**Product brief: ESP32 micro quadcopter for our courses**

**Who and why**
- We run courses in embedded control. Trainees build a small quadcopter, write its stabilising software and fly it indoors.
- We build the craft ourselves and repair them between courses.

**Volume and cost**
- 50 a year.
- Bought parts and materials: at most 45 euros a craft.

**Size and mass**
- Fits a 160 x 160 x 45 mm storage compartment, propellers on.
- At most 75 g ready to fly, without payload.

**Performance**
- Payload: 8 g.
- Full thrust at least 1.6 times the loaded weight, with the cell at 3.7 V.
- Drive power: 30 W at 3.7 V.
- Running time: 5.4 minutes (0.09 h) a charge.

**Must work with our stock**
- Controller: ESP32 mini board, 31 x 39 mm, 5 V at 0.25 A, with USB-C. Its solder holes lie in two rows along each long side.
- Cell: lithium polymer pouch, 3.7 V, 800 mAh, 9.5 x 25 x 40 mm, with 20 A protection. Its lead ends in a two-pole plug of 2.0 mm pitch, which fits our chargers and stays on.
- Flown from a phone over the controller's own Wi-Fi.

**Handling**
- Cell and propellers change by hand, without tools.
- USB can be reached on the finished craft. Plugging in takes up to 20 N.
- Unplugging the cell can pull the craft's wiring with 20 N.
- A worn motor can be replaced and the frame kept.

**Environment**
- Dry rooms, 10 to 30 °C.

# The design

## What the brief asks of four rotors

At the limits the craft weighs 75 + 8 = 83 g, or 0.81 N. Full thrust must reach 1.6 x 0.81 = 1.30 N, which is 0.33 N a rotor. Hover takes 0.20 N a rotor.

The other loads come from hands: 20 N on the USB socket, 20 N on the battery wiring, and about 20 N from a thumb that sticks the controller down.

## Choosing the layout

| Question | Taken | Alternative | Why it loses |
|---|---|---|---|
| Drive | brushed coreless motors, one MOSFET each | brushless motors | each needs a three-phase controller with six switches, which works against the 45 euros |
| Propeller | 55 mm | 40 mm | ideal hover power rises with 55/40, so 38% more |
| | | 75 mm | the compartment then allows 85 mm between axes; the discs overlap the controller's corners |
| Cell | under the plate, between the legs | above the controller | at 40 mm the cell is as long as the controller, so it covers the antenna |
| Frame | printed in one piece | moulded | every 1,000 euros of tooling adds 20 euros a craft in the first year |

The motor axes form an 85 mm square. From an axis to the controller's corner is √(27² + 23²) = 35.5 mm, so a 27.5 mm blade clears it by 8 mm. At 70 mm between axes the distance is 25 mm and the disc overlaps the board, with about 1.5 mm of height between them. Neighbouring discs are 30 mm apart.

The stack, from the floor: cell, 3 mm plate at 15 to 18 mm, motion sensor, then the controller on a raised deck. The sensor chip sits at the centre of the four axes, so turning the craft adds little false acceleration.

## Thrust and torque

The motor is the 8.5 x 20 mm type, rated 2 A at 3.7 V, with the propeller pushed straight on its 0.8 mm shaft. It gives about 0.6 mN m an ampere.

| State | Current | Torque | Thrust, estimated |
|---|---|---|---|
| Hover at about 70 g | 1.1 A | 0.66 mN m | 0.17 N |
| Rated | 2 A | 1.2 mN m | 0.3 N |
| Full throttle, 3.7 V | 2.3 A | 1.4 mN m | 0.35 N |
| Full throttle, full cell | 2.75 A | 1.65 mN m | 0.4 N |

Full throttle is above the rating, so it is for bursts. There is no reducer, and the motor's own bushes carry the rotor. Diagonal rotors turn the same way and the two diagonals turn opposite ways, so the reaction torques cancel.

The arm is 11 x 3 mm. Thrust of 0.4 N acts about 38 mm from the plate: 0.4 x 38 / 16.5 = 0.9 MPa in the full section, and about 1.2 MPa where a screw hole of the deck cuts it. The rest is reserve for crashes.

## Holding a motor that must come out again

Each arm ends in an 11 mm sleeve that is also the leg. Its bore is 8.3 mm for an 8.5 mm can. A closed ring would stretch by 0.2/8.3 = 2.4%, about 48 MPa in PETG, near yield. A 1.5 mm slit lets the sleeve spring open instead, at an estimated 6 MPa. The grip is estimated at 5 N, and 1.4 N when hot on a small can, against 0.4 N of thrust. Even 1.4 N x 4.25 mm = 6 mN m holds the 3.7 mN m of a motor stalled at 6.2 A.

The can stops on a 0.3 mm ledge, 6 mm above the floor. Its leads turn in that space and climb through a channel on the sleeve's inner side.

## A cell that slides out by hand

The bay is 26 mm wide and 11.5 mm high, open at the tail. The cell sticks out 11.5 mm there for the fingers. Its nose meets two stops with 12 mm between them, room for a finger to push it back. Soft foam, 3 mm thick, is squeezed into the 2 mm above the cell. It presses the cell down and covers the sensor's nuts.

## Keeping the controller alive under throttle

Cell and leads have about 0.06 ohm. At 9.3 A they lose 0.56 V, so 3.7 V falls to 3.1 V, too little for the controller's 3.3 V regulator. A small power board therefore has to step the cell up to 5 V; so far it is drawn bare, without the converter's parts. It also shares the current out to the arms.

The battery leads rise to this board through the plate, so a downward pull draws the board towards the plate. It acts beside the board's tape pad, though, and alone would lift the pad's far edge; a sideways pull would reach the solder joints. A 2.5 mm cable tie therefore holds both leads to a lug beside the bay, ahead of the keyholes. Drawn to 25 N, it presses them on the lug's bar with 2 x 25 = 50 N. At an assumed friction of 0.3 on both sides this holds 2 x 0.3 x 50 = 30 N, against the 20 N of unplugging. The bar, 1.5 x 2 mm over a 3 mm gap, bears 20 N at about 10 MPa. Behind the tie each lead has at least 1 mm of slack. Keyholes with 1.3 mm necks keep the 1.6 mm leads in place.

## Pieces and processes

| Piece | Material | Process | What it asks of the shape |
|---|---|---|---|
| Frame | PETG, as the motors run warm | printed top down, holes drilled, motor bores reamed | flat top; supports under the bay's floor; the tie's lug grows from the plate |
| Holder | PETG | printed deck down, pilot holes drilled | posts grow from the deck |
| Sensor washers | PETG | printed flat | none |
| Four kinds of pad: board, arm, power and cell | foam tape | cut | plain rectangles with 0.5 mm corners |
| Power board | FR4, heavy copper | etched, placed, reflowed | two layers, wires in plated holes |

Bought: motors, propellers, sensor module, 30 V MOSFETs, 10 kilohm gate resistors, Schottky diodes, screws, nuts, battery socket, cable tie, tape and heat-shrink.

## Switches and wires on the arms

Each MOSFET lies on its arm with its resistor and diode. The resistor holds the motor off while the controller starts; the diode carries the motor's current between pulses. A tape wrap holds the wires down. It ends 25 mm above the floor, over 5 mm below the blades.

Battery leads are 22 AWG, motor wires 24 AWG, signal wires 28 AWG. The controller's wires are long enough for it to stand beside the plate during soldering.

## Assembly and service

1. Press in the nuts and screw down the sensor.
2. Solder the arm switches and power harness on the bench.
3. Press in the motors; stick down switches and power board.
4. Stick the controller on its deck, wire it beside the plate, and screw the deck on from below.
5. Tie the battery leads to their lug, wrap the arms, fit foam and cell, then push on the propellers.

To replace a motor, unwind one wrap, lift the switch, unsolder two leads and push the can up.

## Check against the brief

| Target | Verdict |
|---|---|
| 50 a year | met: no moulds |
| 45 euros | not costed yet: bought parts and materials have to be priced before release; served by brushed motors, printing and bought modules |
| 160 x 160 x 45 mm | met: 140 x 140 x 36 mm |
| 75 g | open: an estimated 72 g, from motors 20, cell 19, controller 7, prints with sparse infill 14 and the rest 12, leaves 3 g for the flight lead and the converter's parts; to be weighed with them |
| 8 g payload, 1.6 times weight | thrust open: at the mass limit 4 x 0.35 / (0.083 x 9.81) = 1.72, under a tenth above the need and with the 0.35 N only estimated; to be tested. There is no carrier, so the payload has to be taped on |
| 30 W | missed as a continuous load: the motors take 4 x 2 A x 3.7 V = 29.6 W, but the cell's plug is rated 2 A. The cell needs a second lead for flight, with a connector for 4 x 2.75 = 11 A, while the stock plug stays on for charging and is secured clear of the rear propellers in flight; this means rework on every cell and takes some of the 3 g in hand |
| 5.4 minutes | to be tested: 0.8 Ah / 0.09 h allows 8.9 A on average; hover takes about 3 A from the cell with the controller, as the pulsed switches draw less from it than the 4 x 1.1 A in the windings |
| Stock controller and cell | controller fits its 31 x 39 mm deck, but its 5 V at 0.25 A is open until the power board has its converter; cell missed as it comes: it fits the bay, which takes up to 25.5 x 10.3 mm, but can't fly without the added lead |
| Wi-Fi | no metal above the antenna; range to be tested |
| Cell and propellers by hand | open: the cell slides out by the 11.5 mm at the tail, but the flight lead's connector must open by hand too; the pull that frees a propeller isn't worked out and has to be measured; hold the motor's can while pulling a propeller off, or the can may come up with it |
| USB, 20 N | reachable at the tail; about 15 MPa at the feet of the deck's posts; to be tested |
| Unplugging, 20 N | to be tested: the tie holds an estimated 30 N ahead of the keyholes, so the pull stays off the power board and its solder joints |
| Motor replaceable | met, with a soldering iron |
| Dry rooms, 10 to 30 °C | no seals needed; hot sleeve grip to be tested |

Weak spots as drawn: the plug carries about 3 A in hover against its 2 A rating and runs warm; at full throttle it carries over 9 A and can burn the hand that pulls it, until the flight lead takes over. A blocked propeller draws 6.2 A until the pilot or the cut-off stops it. There is no power switch; pulling the plug cuts the drives, with the hand beside the rear propellers. The controller therefore gets a fixed cut-off outside the trainees' code: a base program, which alone drives the gates. It stops all motors when the phone's link drops, the trainees' code hangs or the craft no longer follows, and keeps them off until the pilot arms again. If the base program itself hangs, the motors run on at their last throttle until the controller's watchdog restarts it; the gate resistors hold them off during the restart. How fast the cut-off must act on a blocked motor, and the watchdog on a hang, has to be tested before release.

Open points, not yet in the model below:
- Flight lead: its joint at the cell's protection board, its connector and the place of the mating half on the craft have to be worked out, and the buyer has to agree to the rework of the stock cells. It holds up the release.
- A hold that keeps the stock plug clear of the rear propellers in flight; its place depends on the flight lead's route.
- Motor cut-off: the base program has to be written. It holds up the release too.
- Step-up converter: its parts have to be chosen and placed on the 10 x 24 mm power board, also before release.

design.py (build123d, millimetres) builds the pieces and their assembly, and ends with product, the parts list, where each made piece names the folder of its shop programs. Its other words: bodies: what moves as one, the first standing still; joins: how the copies of a body hold; joints: a tree, each at 0 in the pose drawn; flexible: thin and springy; cables: drawn only; order: each copy with the way it comes from, and how far; show: about six seconds of the product at work; in_place: wound, tied or threaded where it sits; yearly: how many are made in a year; spec: the ratings, loads, sizes and flows of such a product; drives: what moves each axis; tools: tool points with their payload; balances: it walks, flies, swims or balances. Part 1 of 2:

FILE: design.py
"""Version 1: an ESP32 micro quadcopter with a printed X frame and four brushed coreless motors.

The nose (antenna, white propellers) is +y, the tail (USB socket, black propellers, battery lead) is -y.
"""
from math import cos, radians, sin, sqrt

from build123d import *


UP = (Align.CENTER, Align.CENTER, Align.MIN)
DOWN = (Align.CENTER, Align.CENTER, Align.MAX)
BACK = (Align.CENTER, Align.MAX, Align.CENTER)

# Rotor axes
MOTOR_PITCH = 85
REACH = MOTOR_PITCH / sqrt(2)
# Each arm: its bearing from +x, the hand of its rotor (+1 anticlockwise from above), the angle at which its blades rest
ARMS = {"rear left": (225, 1, 166), "rear right": (315, -1, 36), "front right": (45, 1, 162), "front left": (135, -1, 40)}

# Motor 8520: z from the end of its rear cap
MOTOR_D, MOTOR_L, MOTOR_Z = 8.5, 20, 6
CAN_WALL, CAN_SHOULDER_R = 0.45, 0.7
VENT_D, VENT_CIRCLE = 1.2, 5.7
SHAFT_D, SHAFT_OUT = 0.8, 7
TUBE_D, BUSH_D, BUSH_L, BUSH_PLAY = 3, 2, 2, 0.04
TUBE_Z, MAGNET_D, MAGNET_L = 5.5, 6.2, 12.5
WINDING_D, WINDING_WALL, WINDING_Z, WINDING_L = 7.3, 0.4, 4, 14.5
DISC_T, COMMUTATOR_D, COMMUTATOR_Z, SEGMENTS = 1, 1.8, 1.2, 5
CAP_FLANGE, CAP_FLOOR, CAP_H, CAP_WALL = 0.5, 0.9, 3.2, 0.6
BRUSH_T, BRUSH_H, BRUSH_ROOT, BRUSH_L, BRUSH_Z = 0.1, 0.8, 2.2, 3, 1.8

# Propeller 55 mm: z from the foot of its hub
PROP_Z, HUB_H, HUB_FOOT_D, HUB_D = 29, 7, 4, 4.3
PROP_BORE, PROP_BORE_L = SHAFT_D - 0.02, MOTOR_Z + MOTOR_L + SHAFT_OUT - PROP_Z
BLADE_CAMBER = 0.05
# Blade stations: radius, chord, angle, height of the chord's middle, thickness
BLADE = [(1, 3.4, 34, 2.9, 0.9), (2.5, 4.4, 29, 2.9, 0.85), (5, 5.7, 23, 2.9, 0.8), (9, 7.2, 19, 2.9, 0.7), (14, 7.8, 16, 2.9, 0.6),
         (19, 7.7, 14, 3, 0.5), (23, 6.5, 12, 3.1, 0.45), (25.5, 5, 11, 3.2, 0.4), (26.9, 2.9, 11, 3.2, 0.3), (27.5, 0.6, 11, 3.2, 0.1)]

# Frame
ARM_TOP, ARM_T, EDGE_BREAK = 18, 3, 0.3
ARM_UNDER = ARM_TOP - ARM_T
PLATE_W, PLATE_L = 31, 39
SLEEVE_D, SLIT_W = 11, 1.5
SLEEVE_BORE = MOTOR_D - 0.2  # reamed; the slit sleeve springs open on the can, at 6 MPa
SEAT_LEDGE = 0.3  # the motor stops on it
CHANNEL_AT, CHANNEL_D, CHANNEL_BORE = 4.9, 4.8, 2.6  # the motor's leads climb through its bore
BAY_L, BAY_W, BAY_H, BAY_WALL = 25, 26, 11.5, 1.4  # takes a 952540 pouch up to 25.5 x 10.3, with edges of R1.5 or more
BAY_FLOOR, BAY_CORNER, BAY_CHAMFER, BAY_LEAD_IN = 1.2, 1, 2.2, 0.5
BAY_BOTTOM = ARM_UNDER - BAY_H
STOP_X, STOP_W, STOP_H, STOP_ROOT, STOP_TIP = 8.5, 5, 7, 3, 1.6  # the cell's nose seats on two stops, with room for a finger between
SHELF_W, SHELF_L, LEAD_HOLE_D, LEAD_NECK = 2, 22, 1.8, 1.3  # a shelf under the power board, with a keyhole for each power lead
LUG_Y, LUG_Z, LUG_SLOT, LUG_RIB, LUG_BAR_T, LUG_BAR_H = -4, 9.5, 3, 2, 1.5, 2  # the power leads are tied to its bar

# Holder
POST_X, POST_Y, POST_D, POST_H = 13.5, 17.5, 3.8, 7.6
POSTS = [(x * POST_X, y * POST_Y) for x in (-1, 1) for y in (-1, 1)]
DECK_T, DECK_R, DECK_BAR = 1.4, 1, 4
DECK_SPINE, DECK_GUSSET, KNEE_R, KNEE_T = 19, 3.5, 8, 0.8
POST_SCREW_D, POST_SCREW_PITCH, POST_SCREW_L, POST_SCREW_HEAD_D, POST_SCREW_HEAD_H = 1.4, 0.3, 5, 2.6, 1
POST_CLEARANCE_D, POST_PILOT_D, POST_PILOT_L = 1.6, 1.15, 4.5
SPIGOT_D, SPIGOT_L, SPIGOT_PLAY = 3, 1, 0.2  # each post stands in a socket of the plate
DECK_TOP = ARM_TOP + POST_H + DECK_T

# Foam tape
BOARD_PAD_W, BOARD_PAD_L, BOARD_PAD_T = 18, 38, 1.5
ARM_PAD_W, ARM_PAD_L, ARM_PAD_T, ARM_PAD_AT = 10, 22, 1, 40.5
PAD_CORNER_R = 0.5
POWER_PAD_W, POWER_PAD_L, POWER_PAD_T = 7, 23, 1
# Soft foam under the plate presses the cell on the bay's floor and covers the IMU's nuts; a cell 9 to 10 thick squeezes it 0.5 to 1.5
CELL_PAD_W, CELL_PAD_L, CELL_PAD_T = 18, 24, 3

# Controller: an ESP32 D1 mini, with holes at 2.54 mm and rows 22.86 and 27.94 apart
BOARD_W, BOARD_L, BOARD_T = 31, 39, 1.6
BOARD_NOSE_CUT, BOARD_NOTCH_W, BOARD_NOTCH_L, BOARD_CORNER_R = 2.5, 2, 6.5, 0.5
PIN_PITCH, PIN_HOLE_D, PIN_RING_D, PLATING = 2.54, 1, 1.7, 0.06
BOARD_Z = DECK_TOP + BOARD_PAD_T
BOARD_TOP = BOARD_Z + BOARD_T
# Each row: x in pitches, and its signals from nose to tail
PIN_ROWS = {-5.5: "GND NC1 IO39 IO35 IO33 IO34 IO14 NC2 SD2 CMD", -4.5: "EN IO36 IO26 IO18 IO19 IO23 IO5 +3V3 IO13 SD3",
            4.5: "TXD RXD IO22 IO21 IO17 IO16 GND VCC IO15 SD0", 5.5: "GND IO27 IO25 IO32 IO12 IO4 IO0 IO2 SD1 CLK"}
PINS = [(name, column * PIN_PITCH, (4.5 - k) * PIN_PITCH) for column, names in PIN_ROWS.items() for k, name in enumerate(names.split())]
SQUARE_PINS = ("SD3", "CLK")
# ESP32-WROOM-32: y from its tail edge
MODULE_W, MODULE_L, MODULE_T, MODULE_Y = 18, 25.5, 0.8, -6.3
MODULE_PAD_PITCH, MODULE_FIRST_PAD, MODULE_PAD_D = 1.27, 1.5, 0.55
MODULE_PADS = [*(Location((side * MODULE_W / 2, MODULE_FIRST_PAD + k * MODULE_PAD_PITCH), 90 - 90 * side) for side in (-1, 1) for k in range(14)),
               *(Location(((k - 4.5) * MODULE_PAD_PITCH, 0), 270) for k in range(10))]
SHIELD_W, SHIELD_L, SHIELD_H, SHIELD_T, SHIELD_Y = 15.6, 17.6, 2.3, 0.2, 1
SHIELD_HOLE_D, SHIELD_HOLE_AT = 1, (-6.2, 3.3)
# USB Type-C receptacle: the mouth is the standard's 8.34 x 2.56, the tongue 6.69 x 0.7
USB_AT, USB_L, USB_WALL = (-0.7, -17.15), 7.35, 0.3
USB_MOUTH_W, USB_MOUTH_H, USB_DEPTH, USB_TONGUE = 8.34, 2.56, 6.2, (6.69, 5.6, 0.7)
USB_LEG_X, USB_LEGS, USB_LEG_SLOT = 4.32, [(3.1, 1.7), (-1.08, 1.4)], 0.6  # legs: y, length of the slot
USB_PEG_X, USB_PEG_Y, USB_PEG_D, USB_FOOT_W, USB_FOOT_L = 2.89, 2.6, 0.65, 6.6, 1.5
BUTTON_AT, BUTTON_BODY, BUTTON_KEY = (-11.6, -16.4), (2.9, 4.2, 1.6), (0.9, 1.8, 0.9)
# Its small parts. Each kind: the body, the legs or ends on its -x and +x sides (as y), and its places (x, y, turn)
JOINT_L, JOINT_H, JOINT_W, LEG_W = 0.45, 0.45, 0.5, 0.3
SMALL_PARTS = {
    "bridge": ((4, 4, 0.9), ([], []), [(-6.5, -10.7, 0)]),
    "regulator": ((1.6, 2.9, 1.1), ([-0.95, 0, 0.95], [-0.95, 0.95]), [(8.7, -17.3, 0)]),
    "transistor": ((1.25, 2, 1), ([-0.65, 0, 0.65], [-0.65, 0, 0.65]), [(4.2, -10.2, 90)]),
    "diode": ((1.7, 1.25, 0.9), ([0], [0]), [(5.9, -15.1, 90)]),
    "lamp": ((1.2, 0.8, 0.6), ([0], [0]), [(13.1, -15.4, 0), (13.1, -17.5, 0)]),
    "capacitor": ((0.6, 0.55, 0.5), ([0], [0]), [(6.6, -11.5, 90), (7.6, -11.5, 90), (7.5, -13.9, 90), (8.7, -13.9, 90), (-8.3, -17.6, 90), (-8.3, -15.4, 90)]),
    "resistor": ((0.6, 0.5, 0.35), ([0], [0]), [(8.6, -11.5, 90), (9.7, -13.9, 90), (5.6, -18.2, 90), (-7.2, -17.6, 90), (-7.2, -15.4, 90), (-1.2, -9.4, 90),
                                                (-0.2, -9.4, 90)]),
}

# IMU board GY-91
IMU_W, IMU_L, IMU_T, IMU_CORNER_R = 14, 21, 1, 1
IMU_HOLE_X, IMU_HOLE_Y, IMU_HOLE_D = -3.6, 7.1, 3.2
IMU_HOLES = [(IMU_HOLE_X, IMU_HOLE_Y), (IMU_HOLE_X, -IMU_HOLE_Y)]
IMU_PIN_X = 5.8
IMU_PINS = [(name, IMU_PIN_X, (3.5 - k) * PIN_PITCH) for k, name in enumerate("VIN +3V3 GND SCL SDA SDO NCS CSB".split())]
IMU_SCREW_D, IMU_SCREW_PITCH, IMU_SCREW_L, IMU_SCREW_HEAD_D, IMU_SCREW_HEAD_H = 3, 0.5, 5, 5.6, 2.4
NUT_W, NUT_T, NUT_POCKET, NUT_GRIP, NUT_ACCESS_D = 5.5, 1.5, 1.8, 0.05, 7  # thin nuts, pushed into pockets under the plate: board, washers and plate are clamped
IMU_CHIPS = [((0, 0), (3, 3, 1)), ((2, -6), (2.5, 2, 1)), ((2.2, 7.4), (1.6, 2.9, 1.1))]  # motion sensor, barometer, regulator
WASHER_D, WASHER_BORE, WASHER_T = 6, 3.3, 1
IMU_Z = ARM_TOP + WASHER_T

# Power board beside the IMU: it shares out the cell's current and steps its voltage up for the controller
POWER_W, POWER_L, POWER_T, POWER_CORNER_R = 10, 24, 1, 1
POWER_PLACE = Location((-12.5, 1.5, ARM_TOP + POWER_PAD_T))
POWER_PITCH, POWER_ROW_Y, POWER_HOLE_D = 2.3, 10.4, 1.3
POWER_INLET = {"plus": (-3.4, 4.5), "minus": (-3.4, 1.5)}
# A row of holes at each end; the left arms' plus wires cross, which leaves length for their splices
POWER_ROWS = {1: ["rear left plus", "front left minus", "front right minus", "front right plus"],
              -1: ["front left plus", "rear left minus", "rear right minus", "rear right plus"]}
POWER_ARMS = {name: ((k - 1.5) * POWER_PITCH, end * POWER_ROW_Y) for end, names in POWER_ROWS.items() for k, name in enumerate(names)}
POWER_LOGIC = {"5 V": (1.5 * POWER_PITCH, 4.4), "ground": (1.5 * POWER_PITCH, 4.4 + POWER_PITCH), "IMU ground": (POWER_PITCH / 2, 4.4 + POWER_PITCH)}

# Motor switch: a TO-252 case with its gate resistor across the legs, x outward along the arm
FET_AT, FET_L, FET_W, FET_H = 40.5, 6.1, 6.5, 2.3
FET_TAB_L, FET_TAB_W, FET_METAL_T = 1.1, 5.3, 0.5
FET_LEG_L, FET_LEG_W, FET_LEG_Y = 2.9, 0.8, 2.28
RESISTOR_D, RESISTOR_L, RESISTOR_WIRE_D, RESISTOR_LIFT = 1.9, 3.4, 0.45, 2.9
FET_LEGS = [Location((0, side * FET_LEG_Y)) for side in (1, -1)]  # gate, source
FET_Z = ARM_TOP + ARM_PAD_T
FET_FOOT = FET_AT - FET_L / 2 - FET_LEG_L  # where the legs end
RESISTOR_AT = FET_FOOT + 1.1
# Freewheel diode in a SOD-123FL case, under the wrap, with its anode soldered to the drain tab
DIODE_BODY, DIODE_LEAD, DIODE_L, DIODE_Y = (2.8, 1.8, 1), (0.9, 1, 0.2), 3.7, -1.4
DIODE_AT = FET_AT + FET_L / 2 + FET_TAB_L + DIODE_L / 2
DIODE_ENDS = [Rotation(0, 0, turn) for turn in (180, 0)]  # anode, cathode

# Arm wrap: two turns of 19 mm tape, the second a little further out
TAPE_W, TAPE_T, WRAP_FROM, WRAP_STEP = 19, 0.15, 32, 1.5
WRAP_CROWN_W, WRAP_SHOULDER_Z, WRAP_R, WRAP_TOPS = 6, 20, 3, (24.7, 22.8)

# Cell 952540 and its two-pole 2.0 mm plug (Molex 51005 and 51006 pattern)
CELL_W, CELL_L, CELL_T, CELL_EDGE_R, CELL_TAIL_Y = 25, 40, 9.5, 2, -24
CELL_TOP = BAY_BOTTOM + CELL_T
# Cell sections from the tail: y, width, thickness, drop under the top face, edge radius
CELL_ROWS = [(0, 21, 1.8, 1, 0.8), (0.3, 22.5, 3.2, 0.4, 1.5), (1, 23.5, 4.3, 0.1, 1.8), (2, 24, 4.9, 0, 2), (4, 24.5, 5.7, 0, 2),
             (10, CELL_W, CELL_T, 0, CELL_EDGE_R), (CELL_L - 2, CELL_W, CELL_T, 0, CELL_EDGE_R), (CELL_L, 23.5, 6.5, 1.5, CELL_EDGE_R)]
CELL_LEADS = {"minus": (-11.6, 1, -1), "plus": (-11.7, 1.3, -2.7)}
PLUG_PITCH, CONTACT_W, PLUG_PIN_L = 2, 0.7, 9.6
POLES = (-PLUG_PITCH / 2, PLUG_PITCH / 2)
PLUG_COLLAR_L, PLUG_WINDOW = 0.8, (1.1, 2.2)
PLUG_SHROUD, PLUG_BODY, PLUG_WALL = (5.6, 5, 3), (4.2, 5.4, 2.2), 0.4
PLUG_PLACE = Location((-19.3, -58.7, 5.5), (16, 34, 0))
SOCKET, SOCKET_GRIP_L, SOCKET_CONTACT_W, SOCKET_ENTRY = (4.7, 8, 2.1), 3, 1.1, 1.5
SOCKET_PLACE = Location((-20.5, -9, 9.5), (0, 0, -20))  # beside the bay, on short leads, pointing to the cell's lead at the tail

# Soldered joints under heat-shrink
SPLICE_D, SPLICE_L, SHRINK_T, SHRINK_LAP = 2, 7, 0.2, 1
SPLICES = {"rear left": Location((-16.8, -15.9, 20.3), (0, 0, 231)), "rear right": Location((16, -12.9, 20.3), (0, 0, 335)),
           "front right": Location((20.5, 14.7, 19.5), (0, 0, 36)), "front left": Location((-20.2, 16.4, 20.9), (0, 0, 115))}

# Wires, over their insulation: 22 AWG for the cell; hook-up wire, thin-wall 24 AWG to the motors and 28 AWG silicone for the rest; the motors' own leads
POWER_D, HOOKUP_D, LEAD_D = 1.6, 1.2, 0.7
PAST_MOSFET = [(46.7, -3.6, 19.7), (43, -4.2, 19.7), (37, -4.2, 19.6)]  # along an arm
TO_DRAIN = [(47.7, 1, 20.9)]  # along an arm
RED, BLACK, YELLOW, BLUE, WHITE = "#c8201a plastic", "black plastic", "#e0bc10 plastic", "#3f68c0 plastic", "white plastic"
LEAD_COLOURS = {1: (RED, BLUE), -1: (WHITE, BLACK)}  # plus and minus, by the motor's hand

# Cable tie round the lug's bar and the two power leads, which lie side by side
TIE_W, TIE_T, TIE_GRIP, TIE_HEAD = 2.5, 1, 0.05, (3.2, 4.6, 4.4)
TIE_ROOM = LUG_BAR_T + 2 * (POWER_D + 0.2)
TIE_PLACE = Location((-PLATE_W / 2 - SHELF_W + LUG_BAR_T, LUG_Y, LUG_Z))


def on_arm(arm):
    """x runs outward along that arm, y to its left."""
    return Rotation(0, 0, ARMS[arm][0])


def make_frame():
    stop_y = CELL_TAIL_Y + CELL_L
    with BuildPart() as frame:
        # centre plate and arms
        with BuildSketch(Plane.XY.offset(ARM_UNDER)):
            Rectangle(PLATE_W, PLATE_L)
            for bearing in (45, 135):
                SlotCenterToCenter(2 * REACH, SLEEVE_D, rotation=bearing)
            with Locations((-PLATE_W / 2, 0)):
                Rectangle(2 * SHELF_W, SHELF_L)
        extrude(amount=ARM_T)
        chamfer(frame.faces().sort_by(Axis.Z)[-1].edges(), EDGE_BREAK)
        # motor sleeves, which are the feet too, each with the channel for its leads
        with BuildSketch():
            with PolarLocations(REACH, 4, 45):
                Circle(SLEEVE_D / 2)
                with Locations((-CHANNEL_AT, 0)):
                    Circle(CHANNEL_D / 2)
        extrude(amount=ARM_UNDER)
        chamfer(frame.edges().group_by(Axis.Z)[0], EDGE_BREAK)
        with PolarLocations(REACH, 4, 45):
            Cylinder(SLEEVE_BORE / 2 - SEAT_LEDGE, ARM_TOP, align=UP, mode=Mode.SUBTRACT)
            with Locations((0, 0, ARM_TOP)):
                CounterSinkHole(SLEEVE_BORE / 2, SLEEVE_BORE / 2 + EDGE_BREAK, ARM_TOP - MOTOR_Z, 60)
            with Locations((-CHANNEL_AT, 0)):
                Cylinder(CHANNEL_BORE / 2, ARM_TOP, align=UP, mode=Mode.SUBTRACT)
            with Locations((SLEEVE_D / 2, 0)):
                Box(SLEEVE_D / 2, SLIT_W, ARM_TOP, align=UP, mode=Mode.SUBTRACT)
        # battery bay: two walls and a floor that bridges them, open at the tail
        with BuildSketch(Plane.XZ.offset(-BAY_L / 2)) as bay:
            with Locations((0, ARM_UNDER)):
                Rectangle(BAY_W + 2 * BAY_WALL, BAY_H + BAY_FLOOR, align=(Align.CENTER, Align.MAX))
            chamfer(bay.vertices().group_by(Axis.Y)[0], BAY_CHAMFER)
        extrude(amount=BAY_L)
        with BuildSketch(Plane.XZ.offset(-BAY_L / 2)) as room:
            with Locations((0, ARM_UNDER)):
                Rectangle(BAY_W, BAY_H, align=(Align.CENTER, Align.MAX))
            chamfer(room.vertices(), BAY_CORNER)
        extrude(amount=BAY_L, mode=Mode.SUBTRACT)
        mouth = frame.edges().filter_by_position(Axis.Y, -BAY_L / 2 - 0.01, -BAY_L / 2 + 0.01).filter_by_position(Axis.X, -BAY_W / 2 - 0.01, BAY_W / 2 + 0.01)
        chamfer(mouth.filter_by_position(Axis.Z, BAY_BOTTOM - 0.01, ARM_UNDER - BAY_CORNER), BAY_LEAD_IN)
        for side in (-1, 1):
            with BuildSketch(Plane.YZ.offset(side * STOP_X)):
                Polygon((stop_y, ARM_UNDER), (stop_y, ARM_UNDER - STOP_H), (stop_y + STOP_TIP, ARM_UNDER - STOP_H), (stop_y + STOP_ROOT, ARM_UNDER), align=None)
            extrude(amount=STOP_W / 2, both=True)
        # lug for the power leads' tie: two ribs between shelf and bay, with a bar across their ends
        shelf_x = -PLATE_W / 2 - SHELF_W
        with Locations((shelf_x, LUG_Y, ARM_UNDER)):
            with GridLocations(0, LUG_SLOT + LUG_RIB, 1, 2):
                Box(-shelf_x - BAY_W / 2 - BAY_WALL / 2, LUG_RIB, ARM_UNDER - LUG_Z + LUG_BAR_H / 2, align=(Align.MIN, Align.CENTER, Align.MAX))
        with Locations((shelf_x, LUG_Y, LUG_Z)):
            Box(LUG_BAR_T, LUG_SLOT + LUG_RIB, LUG_BAR_H, align=(Align.MIN, Align.CENTER, Align.CENTER))
        # sockets and screw holes for the holder, holes and nut pockets for the IMU, with a way to them through the bay's floor, keyholes for the power leads
        with Locations([(x, y, ARM_TOP) for x, y in POSTS]):
            CounterBoreHole(POST_CLEARANCE_D / 2, (SPIGOT_D + SPIGOT_PLAY) / 2, SPIGOT_L, ARM_T)
        with Locations([(x, y, ARM_TOP) for x, y in IMU_HOLES]):
            Hole(IMU_HOLE_D / 2, ARM_T)
        with BuildSketch(Plane.XY.offset(ARM_UNDER)):
            with Locations(IMU_HOLES):
                RegularPolygon((NUT_W - NUT_GRIP) / 2, 6, major_radius=False)
        extrude(amount=NUT_POCKET, mode=Mode.SUBTRACT)
        with Locations([(x, y, BAY_BOTTOM) for x, y in IMU_HOLES]):
            Hole(NUT_ACCESS_D / 2, BAY_FLOOR)
        with BuildSketch(Plane.XY.offset(ARM_UNDER)):
            with Locations([tuple((POWER_PLACE * Location(hole)).position)[:2] for hole in POWER_INLET.values()]):
                Circle(LEAD_HOLE_D / 2)
                Rectangle(SHELF_W, LEAD_NECK, align=(Align.MAX, Align.CENTER))
        extrude(amount=ARM_T, mode=Mode.SUBTRACT)
    return frame.part


def make_holder():
    with BuildPart() as holder:
        # deck, cut back on both sides so that wires reach the controller's holes
        with BuildSketch(Plane.XY.offset(POST_H)) as deck:
            Rectangle(DECK_SPINE, PLATE_L)
            with GridLocations(0, 2 * POST_Y, 1, 2):
                Rectangle(PLATE_W, DECK_BAR)
            chamfer(deck.vertices().filter_by(lambda v: abs(v.X) < POST_X and abs(v.Y) < POST_Y), DECK_GUSSET)
            fillet(deck.vertices().filter_by(lambda v: abs(v.X) > POST_X), DECK_R)
        extrude(amount=DECK_T)
        # knees under the deck, which carry the push of a USB plug into the posts
        with BuildSketch(Plane.XY.offset(POST_H)):
            with Locations(POSTS):
                Circle(KNEE_R)
            Rectangle(2 * POST_X, 2 * POST_Y, mode=Mode.INTERSECT)
            add(deck.sketch_local, mode=Mode.INTERSECT)
        extrude(amount=-KNEE_T)
        with Locations(POSTS):
            Cylinder(POST_D / 2, POST_H, align=UP)
            Cylinder(SPIGOT_D / 2, SPIGOT_L, align=DOWN)
        chamfer(holder.edges().group_by(Axis.Z)[0], EDGE_BREAK)
        with Locations(Plane.XY.offset(-SPIGOT_L).rotated((180, 0, 0))):  # pilot holes
            with Locations(POSTS):
                CounterSinkHole(POST_PILOT_D / 2, POST_CLEARANCE_D / 2, POST_PILOT_L, 90)
    return holder.part


def make_imu_washer():
    with BuildPart() as washer:
        with BuildSketch():
            Circle(WASHER_D / 2)
            Circle(WASHER_BORE / 2, mode=Mode.SUBTRACT)
        extrude(amount=WASHER_T)
    return washer.part


def make_board_pad():
    with BuildPart() as pad:
        with BuildSketch():
            RectangleRounded(BOARD_PAD_W, BOARD_PAD_L, PAD_CORNER_R)
        extrude(amount=BOARD_PAD_T)
    return pad.part


def make_arm_pad():
    with BuildPart() as pad:
        with BuildSketch():
            RectangleRounded(ARM_PAD_L, ARM_PAD_W, PAD_CORNER_R)
        extrude(amount=ARM_PAD_T)
    return pad.part


def make_cell_pad():
    with BuildPart() as pad:
        with BuildSketch():
            RectangleRounded(CELL_PAD_W, CELL_PAD_L, PAD_CORNER_R)
        extrude(amount=CELL_PAD_T)
    return pad.part


def make_power_pad():
    with BuildPart() as pad:
        with BuildSketch():
            RectangleRounded(POWER_PAD_W, POWER_PAD_L, PAD_CORNER_R)
        extrude(amount=POWER_PAD_T)
    return pad.part


def make_power_board():
    with BuildPart() as board:
        with BuildSketch():
            RectangleRounded(POWER_W, POWER_L, POWER_CORNER_R)
            with Locations(*POWER_INLET.values()):
                Circle(POWER_HOLE_D / 2, mode=Mode.SUBTRACT)
            with Locations(*POWER_ARMS.values(), *POWER_LOGIC.values()):
                Circle(PIN_HOLE_D / 2, mode=Mode.SUBTRACT)
        extrude(amount=POWER_T)
    return board.part


def make_controller_board():
    x, y = BOARD_W / 2, BOARD_L / 2
    with BuildPart() as board:
        with BuildSketch() as outline:
            Rectangle(BOARD_W, BOARD_L)
            chamfer(outline.vertices().group_by(Axis.Y)[-1], BOARD_NOSE_CUT)
            with Locations((-x, -y)):  # notch for the reset button
                Rectangle(2 * BOARD_NOTCH_W, 2 * BOARD_NOTCH_L, mode=Mode.SUBTRACT)
            fillet(outline.vertices().filter_by(lambda v: v.Y < 0), BOARD_CORNER_R)
            fillet(outline.vertices().filter_by(lambda v: v.Y > 0), 4 * BOARD_CORNER_R)
            with Locations([(px, py) for _, px, py in PINS]):
                Circle(PIN_HOLE_D / 2 + PLATING, mode=Mode.SUBTRACT)
            with Locations(USB_AT):
                for leg_y, length in USB_LEGS:
                    with Locations((-USB_LEG_X, leg_y), (USB_LEG_X, leg_y)):
                        SlotOverall(length, USB_LEG_SLOT, rotation=90, mode=Mode.SUBTRACT)
                with Locations((-USB_PEG_X, USB_PEG_Y), (USB_PEG_X, USB_PEG_Y)):
                    Circle(USB_PEG_D / 2, mode=Mode.SUBTRACT)
        extrude(amount=BOARD_T)
    return board.part


def make_plated_hole(square):
    """The tinned barrel of one of the controller's holes, with its pad on each face."""
    with BuildPart() as eyelet:
        with BuildSketch(Plane.XY.offset(-PLATING), Plane.XY.offset(BOARD_T)):
            if square:
                Rectangle(PIN_RING_D, PIN_RING_D)
            else:
                Circle(PIN_RING_D / 2)
        extrude(amount=PLATING)
        Cylinder(PIN_HOLE_D / 2 + PLATING, BOARD_T, align=UP)
        Hole(PIN_HOLE_D / 2)
    return eyelet.part


def make_small_part(kind):
    with BuildPart() as body:
        Box(*SMALL_PARTS[kind][0], align=UP)
        chamfer(body.edges().group_by(Axis.Z)[-1], 0.05)
    return body.part


def make_solder_joint(width):
    """A terminal with its fillet of solder, which falls away toward +x."""
    with BuildPart() as joint:
        with BuildSketch(Plane.XZ):
            Polygon((0, 0), (JOINT_L, 0), (JOINT_L, JOINT_H / 4), (JOINT_L / 3, JOINT_H), (0, JOINT_H), align=None)
        extrude(amount=width / 2, both=True)
    return joint.part


def make_imu_board():
    with BuildPart() as board:
        with BuildSketch():
            RectangleRounded(IMU_W, IMU_L, IMU_CORNER_R)
            with Locations(IMU_HOLES):
                Circle(IMU_HOLE_D / 2, mode=Mode.SUBTRACT)
            with Locations([(x, y) for _, x, y in IMU_PINS]):
                Circle(PIN_HOLE_D / 2, mode=Mode.SUBTRACT)
        extrude(amount=IMU_T)
        for at, size in IMU_CHIPS:
            with Locations((*at, IMU_T)):
                Box(*size, align=UP)
    return board.part


def make_radio_module():
    with BuildPart() as module:
        with BuildSketch():
            Rectangle(MODULE_W, MODULE_L, align=(Align.CENTER, Align.MIN))
            with Locations(MODULE_PADS):  # half holes at the edges
                Circle(MODULE_PAD_D / 2, mode=Mode.SUBTRACT)
        extrude(amount=MODULE_T)
        with Locations((-2, 12, MODULE_T)):  # processor under the shield
            Box(6, 6, 0.9, align=UP)
        with Locations((1, 4.8, MODULE_T)):  # flash memory
            Box(5.2, 5.2, 1.7, align=UP)
        with Locations((4.2, 13, MODULE_T)):  # crystal
            Box(2.5, 3.2, 0.7, align=UP)
    return module.part


def make_radio_shield():
    with BuildPart() as shield:
        with BuildSketch(Plane.XY.offset(MODULE_T)):
            with Locations((0, SHIELD_Y + SHIELD_L / 2)):
                RectangleRounded(SHIELD_W, SHIELD_L, 0.4)
        extrude(amount=SHIELD_H)
        fillet(shield.edges().group_by(Axis.Z)[-1], 0.3)
        with Locations((0, SHIELD_Y + SHIELD_L / 2, MODULE_T)):
            Box(SHIELD_W - 2 * SHIELD_T, SHIELD_L - 2 * SHIELD_T, SHIELD_H - SHIELD_T, align=UP, mode=Mode.SUBTRACT)
        with Locations((*SHIELD_HOLE_AT, MODULE_T + SHIELD_H)):
            Hole(SHIELD_HOLE_D / 2, SHIELD_H)
    return shield.part


def make_usb_shell():
    high = USB_MOUTH_H + 2 * USB_WALL
    with BuildPart() as shell:
        with BuildSketch(Plane.XZ):
            with Locations((0, high / 2)):
                RectangleRounded(USB_MOUTH_W + 2 * USB_WALL, high, 1.1 + USB_WALL)
                RectangleRounded(USB_MOUTH_W, USB_MOUTH_H, 1.1, mode=Mode.SUBTRACT)
        extrude(amount=USB_L / 2, both=True)
        for leg_y, length in USB_LEGS:
            with Locations((-USB_LEG_X, leg_y, high / 2), (USB_LEG_X, leg_y, high / 2)):
                Box(USB_WALL, length - USB_LEG_SLOT, high / 2 + 1, align=DOWN)
        # lances and notches that hold the insert
        with Locations((0, USB_L / 2 - 2.2, high)):
            with GridLocations(4, 0, 2, 1):
                Box(1.1, 0.7, 2 * USB_WALL, mode=Mode.SUBTRACT)
        with Locations((0, USB_L / 2, high)):
            with GridLocations(4, 0, 2, 1):
                Box(1.6, 1.6, 2 * USB_WALL, mode=Mode.SUBTRACT)
        with Locations((0, USB_L / 2)):  # the insert's foot stands on the board
            Box(USB_FOOT_W, USB_FOOT_L, 2 * USB_WALL + 0.2, align=BACK, mode=Mode.SUBTRACT)
    return shell.part


def make_usb_insert():
    middle = USB_MOUTH_H / 2 + USB_WALL
    back = USB_DEPTH - USB_L / 2
    with BuildPart() as insert:
        with BuildSketch(Plane.XZ.offset(-USB_L / 2)):
            with Locations((0, middle)):
                RectangleRounded(USB_MOUTH_W, USB_MOUTH_H, 1.1)
        extrude(amount=USB_L - USB_DEPTH)
        with Locations((0, back, middle)):
            Box(*USB_TONGUE, align=BACK)
        with Locations((0, USB_L / 2)):
            Box(USB_FOOT_W, USB_FOOT_L, 2 * USB_WALL, align=(Align.CENTER, Align.MAX, Align.MIN))
        with Locations((-USB_PEG_X, USB_PEG_Y), (USB_PEG_X, USB_PEG_Y)):
            Cylinder(USB_PEG_D / 2 - 0.08, 0.7, align=DOWN)
    return insert.part


def make_reset_button():
    with BuildPart() as button:
        Box(*BUTTON_BODY, align=UP)
        chamfer(button.edges().group_by(Axis.Z)[-1], 0.15)
    return button.part


def make_reset_key():
    with BuildPart() as key:
        with Locations((-BUTTON_BODY[0] / 2, 0, BUTTON_BODY[2] / 2)):
            Box(*BUTTON_KEY, align=(Align.MAX, Align.CENTER, Align.CENTER))
        fillet(key.edges().filter_by(Axis.Z).group_by(Axis.X)[0], 0.3)
    return key.part


def make_motor_can():
    with BuildPart() as can:
        with Locations((0, 0, CAP_FLANGE)):
            Cylinder(MOTOR_D / 2, MOTOR_L - CAP_FLANGE, align=UP)
            fillet(can.edges().sort_by(Axis.Z)[-1], CAN_SHOULDER_R)
            Cylinder(MOTOR_D / 2 - CAN_WALL, MOTOR_L - CAP_FLANGE - CAN_WALL, align=UP, mode=Mode.SUBTRACT)
        with Locations((0, 0, MOTOR_L)):
            Hole(TUBE_D / 2, CAN_WALL)
            with PolarLocations(VENT_CIRCLE / 2, 4, 30):
                Hole(VENT_D / 2, CAN_WALL)
    return can.part


def make_motor_tube():
    with BuildPart() as tube:
        with BuildSketch(Plane.XY.offset(TUBE_Z)):
            Circle(TUBE_D / 2)
            Circle(BUSH_D / 2, mode=Mode.SUBTRACT)
        extrude(amount=MOTOR_L - TUBE_Z)
        chamfer(tube.edges().filter_by(GeomType.CIRCLE).group_by(Axis.Z)[-1], 0.12)
    return tube.part


def make_motor_bush():
    with BuildPart() as bush:
        with BuildSketch():
            Circle(BUSH_D / 2)
            Circle((SHAFT_D + BUSH_PLAY) / 2, mode=Mode.SUBTRACT)
        extrude(amount=BUSH_L)
    return bush.part


def make_motor_magnet():
    with BuildPart() as magnet:
        with BuildSketch(Plane.XY.offset(TUBE_Z)):
            Circle(MAGNET_D / 2)
            Circle(TUBE_D / 2, mode=Mode.SUBTRACT)
        extrude(amount=MAGNET_L)
    return magnet.part


def make_motor_cap():
    spigot = MOTOR_D / 2 - CAN_WALL
    with BuildPart() as cap:
        with BuildSketch(Plane.XZ):
            Polygon((0, 0), (MOTOR_D / 2 - 0.1, 0), (MOTOR_D / 2 - 0.1, CAP_FLANGE), (spigot, CAP_FLANGE), (spigot, CAP_H),
                    (spigot - CAP_WALL, CAP_H), (spigot - CAP_WALL, CAP_FLOOR), (0, CAP_FLOOR), align=None)
        revolve(axis=Axis.Z)
        # a post for each brush
        with PolarLocations(0, 2):
            with Locations((COMMUTATOR_D / 2 + BRUSH_T, BRUSH_ROOT, CAP_FLOOR)):
                Box(0.8, 0.9, CAP_H - CAP_FLOOR, align=(Align.MIN, Align.CENTER, Align.MIN))
    return cap.part


def make_motor_brush():
    with BuildPart() as brush:
        with BuildSketch(Plane.YZ.offset(COMMUTATOR_D / 2)):
            with Locations((BRUSH_ROOT + 0.4, BRUSH_Z)):
                Rectangle(BRUSH_L + 0.4, BRUSH_H, align=(Align.MAX, Align.MIN))
                Rectangle(0.8, BRUSH_Z - CAP_FLOOR, align=(Align.MAX, Align.MAX))
        extrude(amount=BRUSH_T)
    return brush.part


def make_motor_shaft():
    with BuildPart() as shaft:
        with Locations((0, 0, CAP_FLOOR)):
            Cylinder(SHAFT_D / 2, MOTOR_L + SHAFT_OUT - CAP_FLOOR, align=UP)
        chamfer(shaft.edges().filter_by(GeomType.CIRCLE), 0.15)
    return shaft.part


def make_motor_commutator():
    with BuildPart() as hub:
        with BuildSketch(Plane.XY.offset(COMMUTATOR_Z)):
            Circle(COMMUTATOR_D / 2)
            with PolarLocations(COMMUTATOR_D / 2, SEGMENTS, 18):  # gaps between the segments
                Rectangle(0.4, 0.1, mode=Mode.SUBTRACT)
        extrude(amount=WINDING_Z - COMMUTATOR_Z)
        with BuildSketch(Plane.XY.offset(WINDING_Z)):
            Circle(WINDING_D / 2 - WINDING_WALL)
            with PolarLocations(2.2, SEGMENTS):  # the coil's taps pass here
                Circle(0.4, mode=Mode.SUBTRACT)
        extrude(amount=DISC_T)
        Hole(SHAFT_D / 2)
    return hub.part


def make_motor_winding():
    with BuildPart() as winding:
        with BuildSketch(Plane.XY.offset(WINDING_Z)):
            Circle(WINDING_D / 2)
            Circle(WINDING_D / 2 - WINDING_WALL, mode=Mode.SUBTRACT)
        extrude(amount=WINDING_L)
    return winding.part


def make_propeller(hand):
    """hand: +1 lifts when it turns anticlockwise from above, -1 clockwise."""
    with BuildPart() as blade:
        for radius, chord, angle, height, thick in BLADE:
            camber = BLADE_CAMBER * chord
            with BuildSketch(Plane.YZ.offset(radius) * Location((0, height), hand * angle)):
                with BuildLine():
                    ThreePointArc((-chord / 2, 0), (0, camber + thick / 2), (chord / 2, 0))
                    ThreePointArc((chord / 2, 0), (0, camber - thick / 2), (-chord / 2, 0))
                make_face()
        loft()
    with BuildPart() as propeller:
        with BuildSketch(Plane.XZ):
            with BuildLine():
                Polyline((0, HUB_H), (0, 0), (HUB_FOOT_D / 2, 0), (HUB_D / 2, HUB_H - HUB_D / 2))
                RadiusArc((HUB_D / 2, HUB_H - HUB_D / 2), (0, HUB_H), -HUB_D / 2)
            make_face()
        revolve(axis=Axis.Z)
        with PolarLocations(0, 2):
            add(blade.part)
        with Locations(Plane.XY.rotated((180, 0, 0))):
            CounterSinkHole(PROP_BORE / 2, PROP_BORE / 2 + 0.3, PROP_BORE_L, 90)
    return propeller.part


def make_mosfet():
    with BuildPart() as case:
        with BuildSketch():
            Rectangle(FET_L, FET_W)
        extrude(amount=FET_H, taper=4)
        add([make_mosfet_tab(), make_mosfet_die(), *(place * make_mosfet_leg() for place in FET_LEGS)], mode=Mode.SUBTRACT)
    return case.part


def make_mosfet_tab():
    with BuildPart() as tab:
        with BuildSketch() as outline:
            with Locations((FET_L / 2 + FET_TAB_L, 0)):
                Rectangle(FET_L, FET_TAB_W, align=(Align.MAX, Align.CENTER))
            chamfer(outline.vertices().group_by(Axis.X)[-1], 0.5)
        extrude(amount=FET_METAL_T)
    return tab.part


def make_mosfet_die():
    """The silicon die on the drain tab and the clip that bonds it to the source leg, drawn as one copper piece."""
    with BuildPart() as die:
        with Locations((0.6, 0, FET_METAL_T)):
            Box(3, 4, 2 * FET_METAL_T, align=UP)
        with BuildSketch(Plane.XY.offset(3 * FET_METAL_T)):
            Polygon((1.6, 1.5), (-0.6, 1.5), (-0.6, -1.9), (-2.7, -1.9), (-2.7, -2.6), (1.6, -2.6), align=None)
        extrude(amount=0.2)
    return die.part


def make_mosfet_leg():
    root, t = -FET_L / 2, FET_METAL_T
    with BuildPart() as leg:
        with BuildSketch(Plane.XZ):
            Polygon((root + 1, 3 * t), (root - 1, 3 * t), (root - 1.4, t), (root - FET_LEG_L, t), (root - FET_LEG_L, 0),
                    (root - 1.1, 0), (root - 0.7, 2 * t), (root + 1, 2 * t), align=None)
        extrude(amount=FET_LEG_W / 2, both=True)
    return leg.part


def make_gate_resistor():
    with BuildPart() as resistor:
        with BuildSketch(Plane.XY.offset(RESISTOR_LIFT)) as half:
            with Locations((RESISTOR_WIRE_D / 2, 0)):
                Rectangle((RESISTOR_D - RESISTOR_WIRE_D) / 2, RESISTOR_L, align=(Align.MIN, Align.CENTER))
            fillet(half.vertices().group_by(Axis.X)[-1], 0.5)
        revolve(axis=Axis((0, 0, RESISTOR_LIFT), (0, 1, 0)))
    return resistor.part


def make_resistor_leads():
    """Two leads with the film between them, drawn as one wire through the body."""
    with BuildPart() as leads:
        with BuildLine(Plane.YZ) as path:
            FilletPolyline((-FET_LEG_Y, 0), (-FET_LEG_Y, RESISTOR_LIFT), (FET_LEG_Y, RESISTOR_LIFT), (FET_LEG_Y, 0), radius=0.5)
        with BuildSketch():
            with Locations((0, -FET_LEG_Y)):
                Circle(RESISTOR_WIRE_D / 2)
        sweep(path=path.line)
    return leads.part


def make_diode():
    with BuildPart() as case:
        Box(*DIODE_BODY, align=UP)
        chamfer(case.edges().group_by(Axis.Z)[-1], 0.1)
        add([end * make_diode_lead() for end in DIODE_ENDS], mode=Mode.SUBTRACT)
    return case.part


def make_diode_lead():
    with BuildPart() as lead:
        with Locations((DIODE_L / 2, 0)):
            Box(*DIODE_LEAD, align=(Align.MAX, Align.CENTER, Align.MIN))
    return lead.part


def wrap_section(x, layers):
    """The tape's outline across the arm at x, so many layers out from what it is wound on."""
    grow = layers * TAPE_T
    top = WRAP_TOPS[0] + (WRAP_TOPS[1] - WRAP_TOPS[0]) * (x - WRAP_FROM) / (TAPE_W + WRAP_STEP) + grow
    side, crown = SLEEVE_D / 2 + grow, WRAP_CROWN_W / 2 + grow / 2
    with BuildSketch(Plane.YZ.offset(x)) as section:
        Polygon((-side, ARM_UNDER - grow), (side, ARM_UNDER - grow), (side, WRAP_SHOULDER_Z), (crown, top), (-crown, top),
                (-side, WRAP_SHOULDER_Z), align=None)
        fillet(section.vertices().filter_by(lambda v: v.Y > ARM_TOP), WRAP_R + grow)
        if layers:
            fillet(section.vertices().group_by(Axis.Y)[0], grow)
    return section.sketch


def make_arm_wrap():
    second, end = WRAP_FROM + WRAP_STEP, WRAP_FROM + WRAP_STEP + TAPE_W
    with BuildPart() as wrap:
        loft([wrap_section(WRAP_FROM, 1), wrap_section(second, 1)])
        loft([wrap_section(second, 2), wrap_section(end, 2)])
        loft([wrap_section(WRAP_FROM - 1, 0), wrap_section(end + 1, 0)], mode=Mode.SUBTRACT)
    return wrap.part


def make_cell():
    """z = 0 is its top face, y = 0 its tail end, which is thinner and holds the protection board."""
    with BuildPart() as cell:
        for y, width, thick, drop, radius in CELL_ROWS:
            with BuildSketch(Plane.XZ.offset(-y)):
                with Locations((0, -drop)):
                    RectangleRounded(width, thick, radius, align=(Align.CENTER, Align.MAX))
        loft(ruled=True)
    return cell.part


def make_battery_plug():
    """The leads enter at y = 0, and the shroud opens toward -y."""
    with BuildPart() as plug:
        Box(*PLUG_BODY, align=BACK)
        Box(PLUG_BODY[0] + PLUG_WALL, PLUG_COLLAR_L, PLUG_BODY[2] + PLUG_WALL, align=BACK)
        with Locations((0, -PLUG_BODY[1])):
            Box(*PLUG_SHROUD, align=BACK)
        fillet(plug.edges().filter_by(Axis.Y), 0.3)
        with Locations((0, -PLUG_BODY[1] - PLUG_WALL)):
            Box(PLUG_SHROUD[0] - 2 * PLUG_WALL, PLUG_SHROUD[1], PLUG_SHROUD[2] - 2 * PLUG_WALL, align=BACK, mode=Mode.SUBTRACT)
            with Locations([(x, 0, PLUG_SHROUD[2] / 2) for x in POLES]):
                Box(*PLUG_WINDOW, 3 * PLUG_WALL, align=BACK, mode=Mode.SUBTRACT)
        with Locations([(x, 0) for x in POLES]):
            Box(CONTACT_W, PLUG_PIN_L, CONTACT_W, align=BACK, mode=Mode.SUBTRACT)
    return plug.part


def make_plug_pin():
    with BuildPart() as pin:
        Box(CONTACT_W, PLUG_PIN_L, CONTACT_W, align=BACK)
        chamfer(pin.edges().group_by(Axis.Y)[0], 0.2)
    return pin.part


def make_power_socket():
    """The craft's half of the battery connector: the leads enter at y = 0, and the nose goes into the plug's shroud."""
    # As sold, the pair is keyed against reversal; the keys are left off
    with BuildPart() as socket:
        Box(*SOCKET, align=BACK)
        chamfer(socket.edges().group_by(Axis.Y)[0], 0.3)
        Box(PLUG_SHROUD[0], SOCKET_GRIP_L, PLUG_SHROUD[2], align=BACK)
        with Locations([(x, 0) for x in POLES]):
            Box(SOCKET_CONTACT_W, SOCKET[1], SOCKET_CONTACT_W, align=BACK, mode=Mode.SUBTRACT)
            Box(POWER_D, SOCKET_ENTRY, POWER_D, align=BACK, mode=Mode.SUBTRACT)  # the lead's insulation goes in this far
    return socket.part


def make_socket_contact():
    with BuildPart() as sleeve:
        with Locations((0, -SOCKET_ENTRY)):
            Box(SOCKET_CONTACT_W, SOCKET[1] - SOCKET_ENTRY - 0.5, SOCKET_CONTACT_W, align=BACK)
        with Locations((0, -SOCKET_GRIP_L)):
            Box(CONTACT_W, SOCKET[1], CONTACT_W, align=BACK, mode=Mode.SUBTRACT)
    return sleeve.part


def make_lead_tie():
    """Closed and cut off: x = 0 is the back of the lug's bar, and the head is at the -x end."""
    with BuildPart() as tie:
        with BuildSketch(Plane.XZ):
            with Locations((-TIE_ROOM / 2, 0)):
                RectangleRounded(TIE_ROOM + 2 * TIE_T, LUG_BAR_H + 2 * TIE_T, TIE_T / 2)
                Rectangle(TIE_ROOM, LUG_BAR_H - TIE_GRIP, mode=Mode.SUBTRACT)
        extrude(amount=TIE_W / 2, both=True)
        with Locations((-TIE_ROOM - TIE_T / 2, 0, 0)):
            Box(*TIE_HEAD, align=(Align.MAX, Align.CENTER, Align.CENTER))
    return tie.part


def make_heat_shrink(d, length):
    """Shrunk over a soldered joint, along x."""
    half = length / 2
    outer = [(-half, 0.45 * d), (SHRINK_LAP - half, d / 2), (half - SHRINK_LAP, d / 2), (half, 0.45 * d)]
    with BuildPart() as sleeve:
        with BuildSketch():
            Polygon(*[(x, r - SHRINK_T) for x, r in outer], *outer[::-1], align=None)
        revolve(axis=Axis.X)
    return sleeve.part


def make_solder(d, length):
    """The twisted and soldered strands inside the heat-shrink."""
    with BuildPart() as joint:
        Cylinder(d / 2 - SHRINK_T, length - 2 * SHRINK_LAP, rotation=(0, 90, 0))
    return joint.part


def make_pan_screw(d, length, head_d, head_h):
    with BuildPart() as screw:
        Cylinder(head_d / 2, head_h, align=UP)
        fillet(screw.edges().sort_by(Axis.Z)[-1], head_h / 2)
        Cylinder(d / 2, length, align=DOWN)
        chamfer(screw.edges().sort_by(Axis.Z)[0], d / 8)
        with BuildSketch(Plane.XY.offset(head_h)):  # cross recess
            Rectangle(d, d / 4)
            Rectangle(d / 4, d)
        extrude(amount=-0.6 * head_h, mode=Mode.SUBTRACT)
    return screw.part


def make_thin_nut():
    with BuildPart() as nut:
        with BuildSketch():
            RegularPolygon(NUT_W / 2, 6, major_radius=False)
        extrude(amount=NUT_T)
        with BuildSketch(Plane.XZ):  # chamfers
            Polygon((0, 0), (NUT_W / 2, 0), (NUT_W / 2 + 1, NUT_T / 2), (NUT_W / 2, NUT_T), (0, NUT_T), align=None)
        revolve(axis=Axis.Z, mode=Mode.INTERSECT)
        Hole(IMU_SCREW_D / 2)
    return nut.part


MOTORS = [on_arm(arm) * Location((REACH, 0, MOTOR_Z)) for arm in ARMS]
PROPS = {arm: Location((*tuple(motor.position)[:2], PROP_Z), (0, 0, ARMS[arm][2])) for arm, motor in zip(ARMS, MOTORS)}
FETS = [on_arm(arm) * Location((FET_AT, 0, FET_Z)) for arm in ARMS]
RESISTORS = [on_arm(arm) * Location((RESISTOR_AT, 0, FET_Z + FET_METAL_T)) for arm in ARMS]
DIODES = [on_arm(arm) * Location((DIODE_AT, DIODE_Y, FET_Z)) for arm in ARMS]
ON_BOARD = Location((0, 0, BOARD_TOP))
SMALL_PLACES = {kind: [ON_BOARD * Location((x, y), turn) for x, y, turn in places] for kind, (_, _, places) in SMALL_PARTS.items()}
SMALL_ENDS = {kind: [place * Location((side * body[0] / 2, y), 90 - 90 * side) for place in SMALL_PLACES[kind] for side, row in zip((-1, 1), sides) for y in row]
              for kind, (body, sides, _) in SMALL_PARTS.items()}
CHIP_LEGS = SMALL_ENDS["regulator"] + SMALL_ENDS["transistor"]
SOLDER_JOINTS = [*(ON_BOARD * Location((0, MODULE_Y)) * pad for pad in MODULE_PADS),
                 *(end for kind in ("diode", "lamp", "capacitor", "resistor") for end in SMALL_ENDS[kind])]


def terminal(place, point, way):
    """Where a wire is soldered or crimped, and the way in which it leaves."""
    spot = (place * Location(point)).position
    return spot, ((place * Location(Vector(point) + way)).position - spot).normalized()

def controller(signal):
    """The innermost hole of that name, from below."""
    return terminal(Location(), min(((x, y, BOARD_Z) for name, x, y in PINS if name == signal), key=lambda p: abs(p[0])), (0, 0, -1))


def imu(signal):
    return terminal(Location(), [(x, y, IMU_Z + IMU_T) for name, x, y in IMU_PINS if name == signal][0], (0, 0, 1))


def mosfet(arm, leg):
    return terminal(on_arm(arm), (FET_FOOT, {"gate": FET_LEG_Y, "source": -FET_LEG_Y}[leg], FET_Z + HOOKUP_D / 2), (-1, 0, 0))


def drain(arm):
    return terminal(on_arm(arm), (FET_AT + FET_L / 2 + FET_TAB_L / 2, 1, FET_Z + FET_METAL_T + LEAD_D / 2), (1, 0, 0))


def splice(arm, end):
    return terminal(SPLICES[arm], (end * (SPLICE_L / 2 - SHRINK_LAP), 0, 0), (end, 0, 0))


def cathode(arm, way):
    return terminal(on_arm(arm), (DIODE_AT + DIODE_L / 2, DIODE_Y, FET_Z + DIODE_LEAD[2] + LEAD_D / 2), way)


def power(name, face=1):
    """A hole of the power board, from above or (face -1) from below."""
    return terminal(POWER_PLACE, (*(POWER_INLET | POWER_ARMS | POWER_LOGIC)[name], POWER_T * (face > 0)), (0, 0, face))


def power_flat(name, bearing):
    """A wire that is bent over where it leaves its hole."""
    return terminal(POWER_PLACE, (*POWER_ARMS[name], POWER_T + HOOKUP_D / 2), (cos(radians(bearing)), sin(radians(bearing)), 0))


def contact(housing, side, entry=0):
    return terminal(housing, (side * PLUG_PITCH / 2, -entry, 0), (0, 1, 0))


def cell(pole):
    return terminal(Location((0, CELL_TAIL_Y, CELL_TOP)), CELL_LEADS[pole], (-1, -1, -0.1))


def motor_cap(arm, side):
    return terminal(on_arm(arm), (REACH - 0.5, side * 0.7, MOTOR_Z), (0, 0, -1))


def along(arm, points):
    return [(on_arm(arm) * Location(p)).position for p in points]


def motor_lead(arm, side):
    """From the rear cap, round in the foot, up the channel and over into the wrap."""
    path = [(1.3, 4.1), (2.9, 3.4), (4.5, 4), (5.4, 5.9), (5.1, 8.5), (5.3, 12), (5.3, 18.5), (6.3, 21), (8.8, 21.6)]
    return along(arm, [(REACH - back, side * 0.4, z) for back, z in path])


def wire(d, colour, start, end, points=()):
    """A wire on the frame from one terminal to another, through these points."""
    spots = [start[0], *map(Vector, points), end[0]]
    steps = [(b - a).normalized() for a, b in zip(spots, spots[1:])]
    ways = [start[1], *((a + b).normalized() for a, b in zip(steps, steps[1:])), -end[1]]
    return {"d": d, "finish": colour, "through": [["frame", list(p), list(way)] for p, way in zip(spots, ways)]}


def tinned_end(hole, length):
    """A wire's bare end with the solder that fills its hole."""
    spot, way = hole
    return wire(PIN_HOLE_D, "tin", (spot, -way), (spot - way * length, way))


# Each motor's plus lead, from the side of its MOSFET to the splice
TO_SPLICE = {"rear left": [(-22.6, -21.6, 21.3)],
             "rear right": [(21.3, -25.3, 20.6), (21, -21, 20.8), (20.6, -17, 20.5)],
             "front right": [(25.3, 20.5, 19.6)],
             "front left": [(-22.6, 25.6, 20.7), (-22.1, 21.8, 21)]}
# Rail VBAT: the cell, 3.7 V (4.2 V full), 20 A at most by its protection board; plug, socket and 22 AWG leads to the power board. Cell and leads have 0.06 ohm.
#   The motors take 2.6 A from it in hover, 9.3 A at full throttle (11 A on a full cell), and 19.5 A for some hundredths of a second if all four start at full duty.
#   Each motor, 1.1 A in hover, 2.75 A at full throttle and 6.2 A stalled: red 24 AWG wire, splice and plus lead; minus lead to the drain of its 30 V MOSFET;
#   Gates, 3.3 V PWM at 78 kHz on yellow wires, each held low by its 10 kilohm resistor: rear left IO12, rear right IO13, front right IO14, front left IO15.
#   A Schottky diode across each motor carries its current between the pulses, so that the winding smooths it.
#   The plug is the one that such cells come with: its contacts are rated 2 A, run warm in hover, and bear full throttle in bursts only.
# Rail 5 V: the power board's step-up converter, 0.5 A from as little as 2.5 V, for the controller (0.25 A; holes VCC and GND).
#   Its diode keeps USB from the cell and the motors; the cell is charged off the craft.
# Rail 3.3 V: the controller's regulator, 0.5 A at most, for its radio module and the IMU (7 mA; SPI on IO18, IO23, IO19 and IO5).
# The controller's wires are long enough for holder and controller to stand on their right edge beside the plate, for the iron and the IMU's screws.
CABLES = [
    # cell to plug, twisted
    wire(POWER_D, BLACK, cell("minus"), contact(PLUG_PLACE, -1),
         [(-14.2, -26.6, 12.1), (-15.3, -31.5, 10.9), (-17.1, -36.7, 10.9), (-18.7, -42.1, 10.9), (-19.5, -47.7, 9.8), (-19.9, -53.2, 8)]),
    wire(POWER_D, RED, cell("plus"), contact(PLUG_PLACE, 1),
         [(-14.8, -26.2, 10.5), (-17.6, -30.2, 10.7), (-19.6, -35.1, 10.4), (-21.1, -40.7, 10.2), (-20.2, -46.6, 8.4), (-19, -52.4, 6.6)]),
    # socket to the power board, through the tie and up through the keyholes
    wire(POWER_D, RED, contact(SOCKET_PLACE, -1, SOCKET_ENTRY), power("plus", -1),
         [(-20.2, -5.25, 9.5), (-20.2, -2.75, 9.5), (-19.9, 1.2, 9.3), (-16.8, 4.9, 11.2), (-15.9, 6, 15.2)]),
    wire(POWER_D, BLACK, contact(SOCKET_PLACE, 1, SOCKET_ENTRY), power("minus", -1),
         [(-18.4, -5.25, 9.5), (-18.4, -2.75, 9.5), (-18.4, 0.1, 10.3), (-16.8, 2.4, 12.3), (-15.9, 3, 15.2)]),
    # plus to the arms
    wire(HOOKUP_D, RED, power_flat("rear left plus", 285), splice("rear left", -1), [(-14.7, 6.3, 21.4), (-13.8, 1.2, 22.1), (-13, -4.1, 22.4), (-13, -9.1, 21.7)]),
    wire(HOOKUP_D, RED, power_flat("rear right plus", 310), splice("rear right", -1), [(-5.5, -11.7, 20.4), (-1.5, -13.8, 18.7), (4.1, -13.2, 19), (8.8, -11.4, 19.4)]),
    wire(HOOKUP_D, RED, power_flat("front right plus", 30), splice("front right", -1),
         [(-3.8, 14.3, 20.8), (2.6, 14.6, 19), (8.1, 12.5, 18.6), (11.7, 11.4, 18.7), (15.1, 11.7, 19.2)]),
    wire(HOOKUP_D, RED, power_flat("front left plus", 100), splice("front left", -1), [(-16.7, -2.7, 21.2), (-17.1, 3.5, 21.1), (-17.7, 9.3, 20.9)]),
    # minus to the sources
    wire(HOOKUP_D, BLACK, power_flat("rear left minus", 225), mosfet("rear left", "source"), [(-17.1, -12.2, 20.8), (-20.7, -16.1, 20.1)]),
    wire(HOOKUP_D, BLACK, power_flat("rear right minus", 305), mosfet("rear right", "source"),
         [(-6.8, -12.1, 21.4), (-1.7, -12.5, 21.4), (4.3, -12.2, 20.9), (10.3, -12.6, 20), (15.9, -15.3, 19.3), (18.8, -20.8, 19.8)]),
    wire(HOOKUP_D, BLACK, power_flat("front right minus", 50), mosfet("front right", "source"),
         [(-6.3, 15.9, 21.1), (-0.1, 16.5, 20.6), (5, 14.3, 20.8), (9.7, 12.2, 21.9), (16.8, 13.9, 23.4), (21.7, 18, 21.6)]),
    wire(HOOKUP_D, BLACK, power_flat("front left minus", 140), mosfet("front left", "source"), [(-17.1, 16.4, 21), (-19.5, 21.1, 20.3)]),
    # the controller's supply
    wire(HOOKUP_D, RED, power("5 V"), controller("VCC"), [(-8, 7.7, 23.6), (-4.4, 11.4, 23.8), (1.4, 11, 20.6), (8.1, 6.6, 22.6), (9.9, 2.4, 22.6), (10.7, -4.2, 23.5)]),
    wire(HOOKUP_D, BLACK, power("ground"), controller("GND"),
         [(-7.8, 10, 23.6), (-3.5, 15.1, 23.4), (3.9, 13.5, 19.9), (8.6, 9.6, 19.3), (10.9, 4.8, 20), (11.7, -0.6, 22.8)]),
    # gates
    wire(HOOKUP_D, YELLOW, controller("IO12"), mosfet("rear left", "gate"),
         [(13.7, -2.9, 22.7), (11.7, -10.5, 22.8), (7.8, -16.1, 23.7), (2.5, -18, 21.6), (-2.1, -15.9, 21.2),
          (-6.4, -12.6, 22.8), (-11.3, -11.4, 24), (-15.9, -14, 23.2), (-17.4, -20.7, 20.2)]),
    wire(HOOKUP_D, YELLOW, controller("IO13"), mosfet("rear right", "gate"),
         [(-8.1, -9.7, 23), (-0.8, -10.9, 21.7), (5.8, -10.6, 22.7), (12.6, -11.8, 24.4), (17.9, -15.6, 23.3), (22.1, -18.9, 21.2)]),
    wire(HOOKUP_D, YELLOW, controller("IO14"), mosfet("front right", "gate"),
         [(-11.1, -1.9, 23.3), (-5.5, 1.4, 21.7), (-0.3, 4.1, 20.9), (7.8, 5.8, 21), (13, 11.6, 24.8), (16.8, 16.6, 22.9), (19.5, 21.7, 21)]),
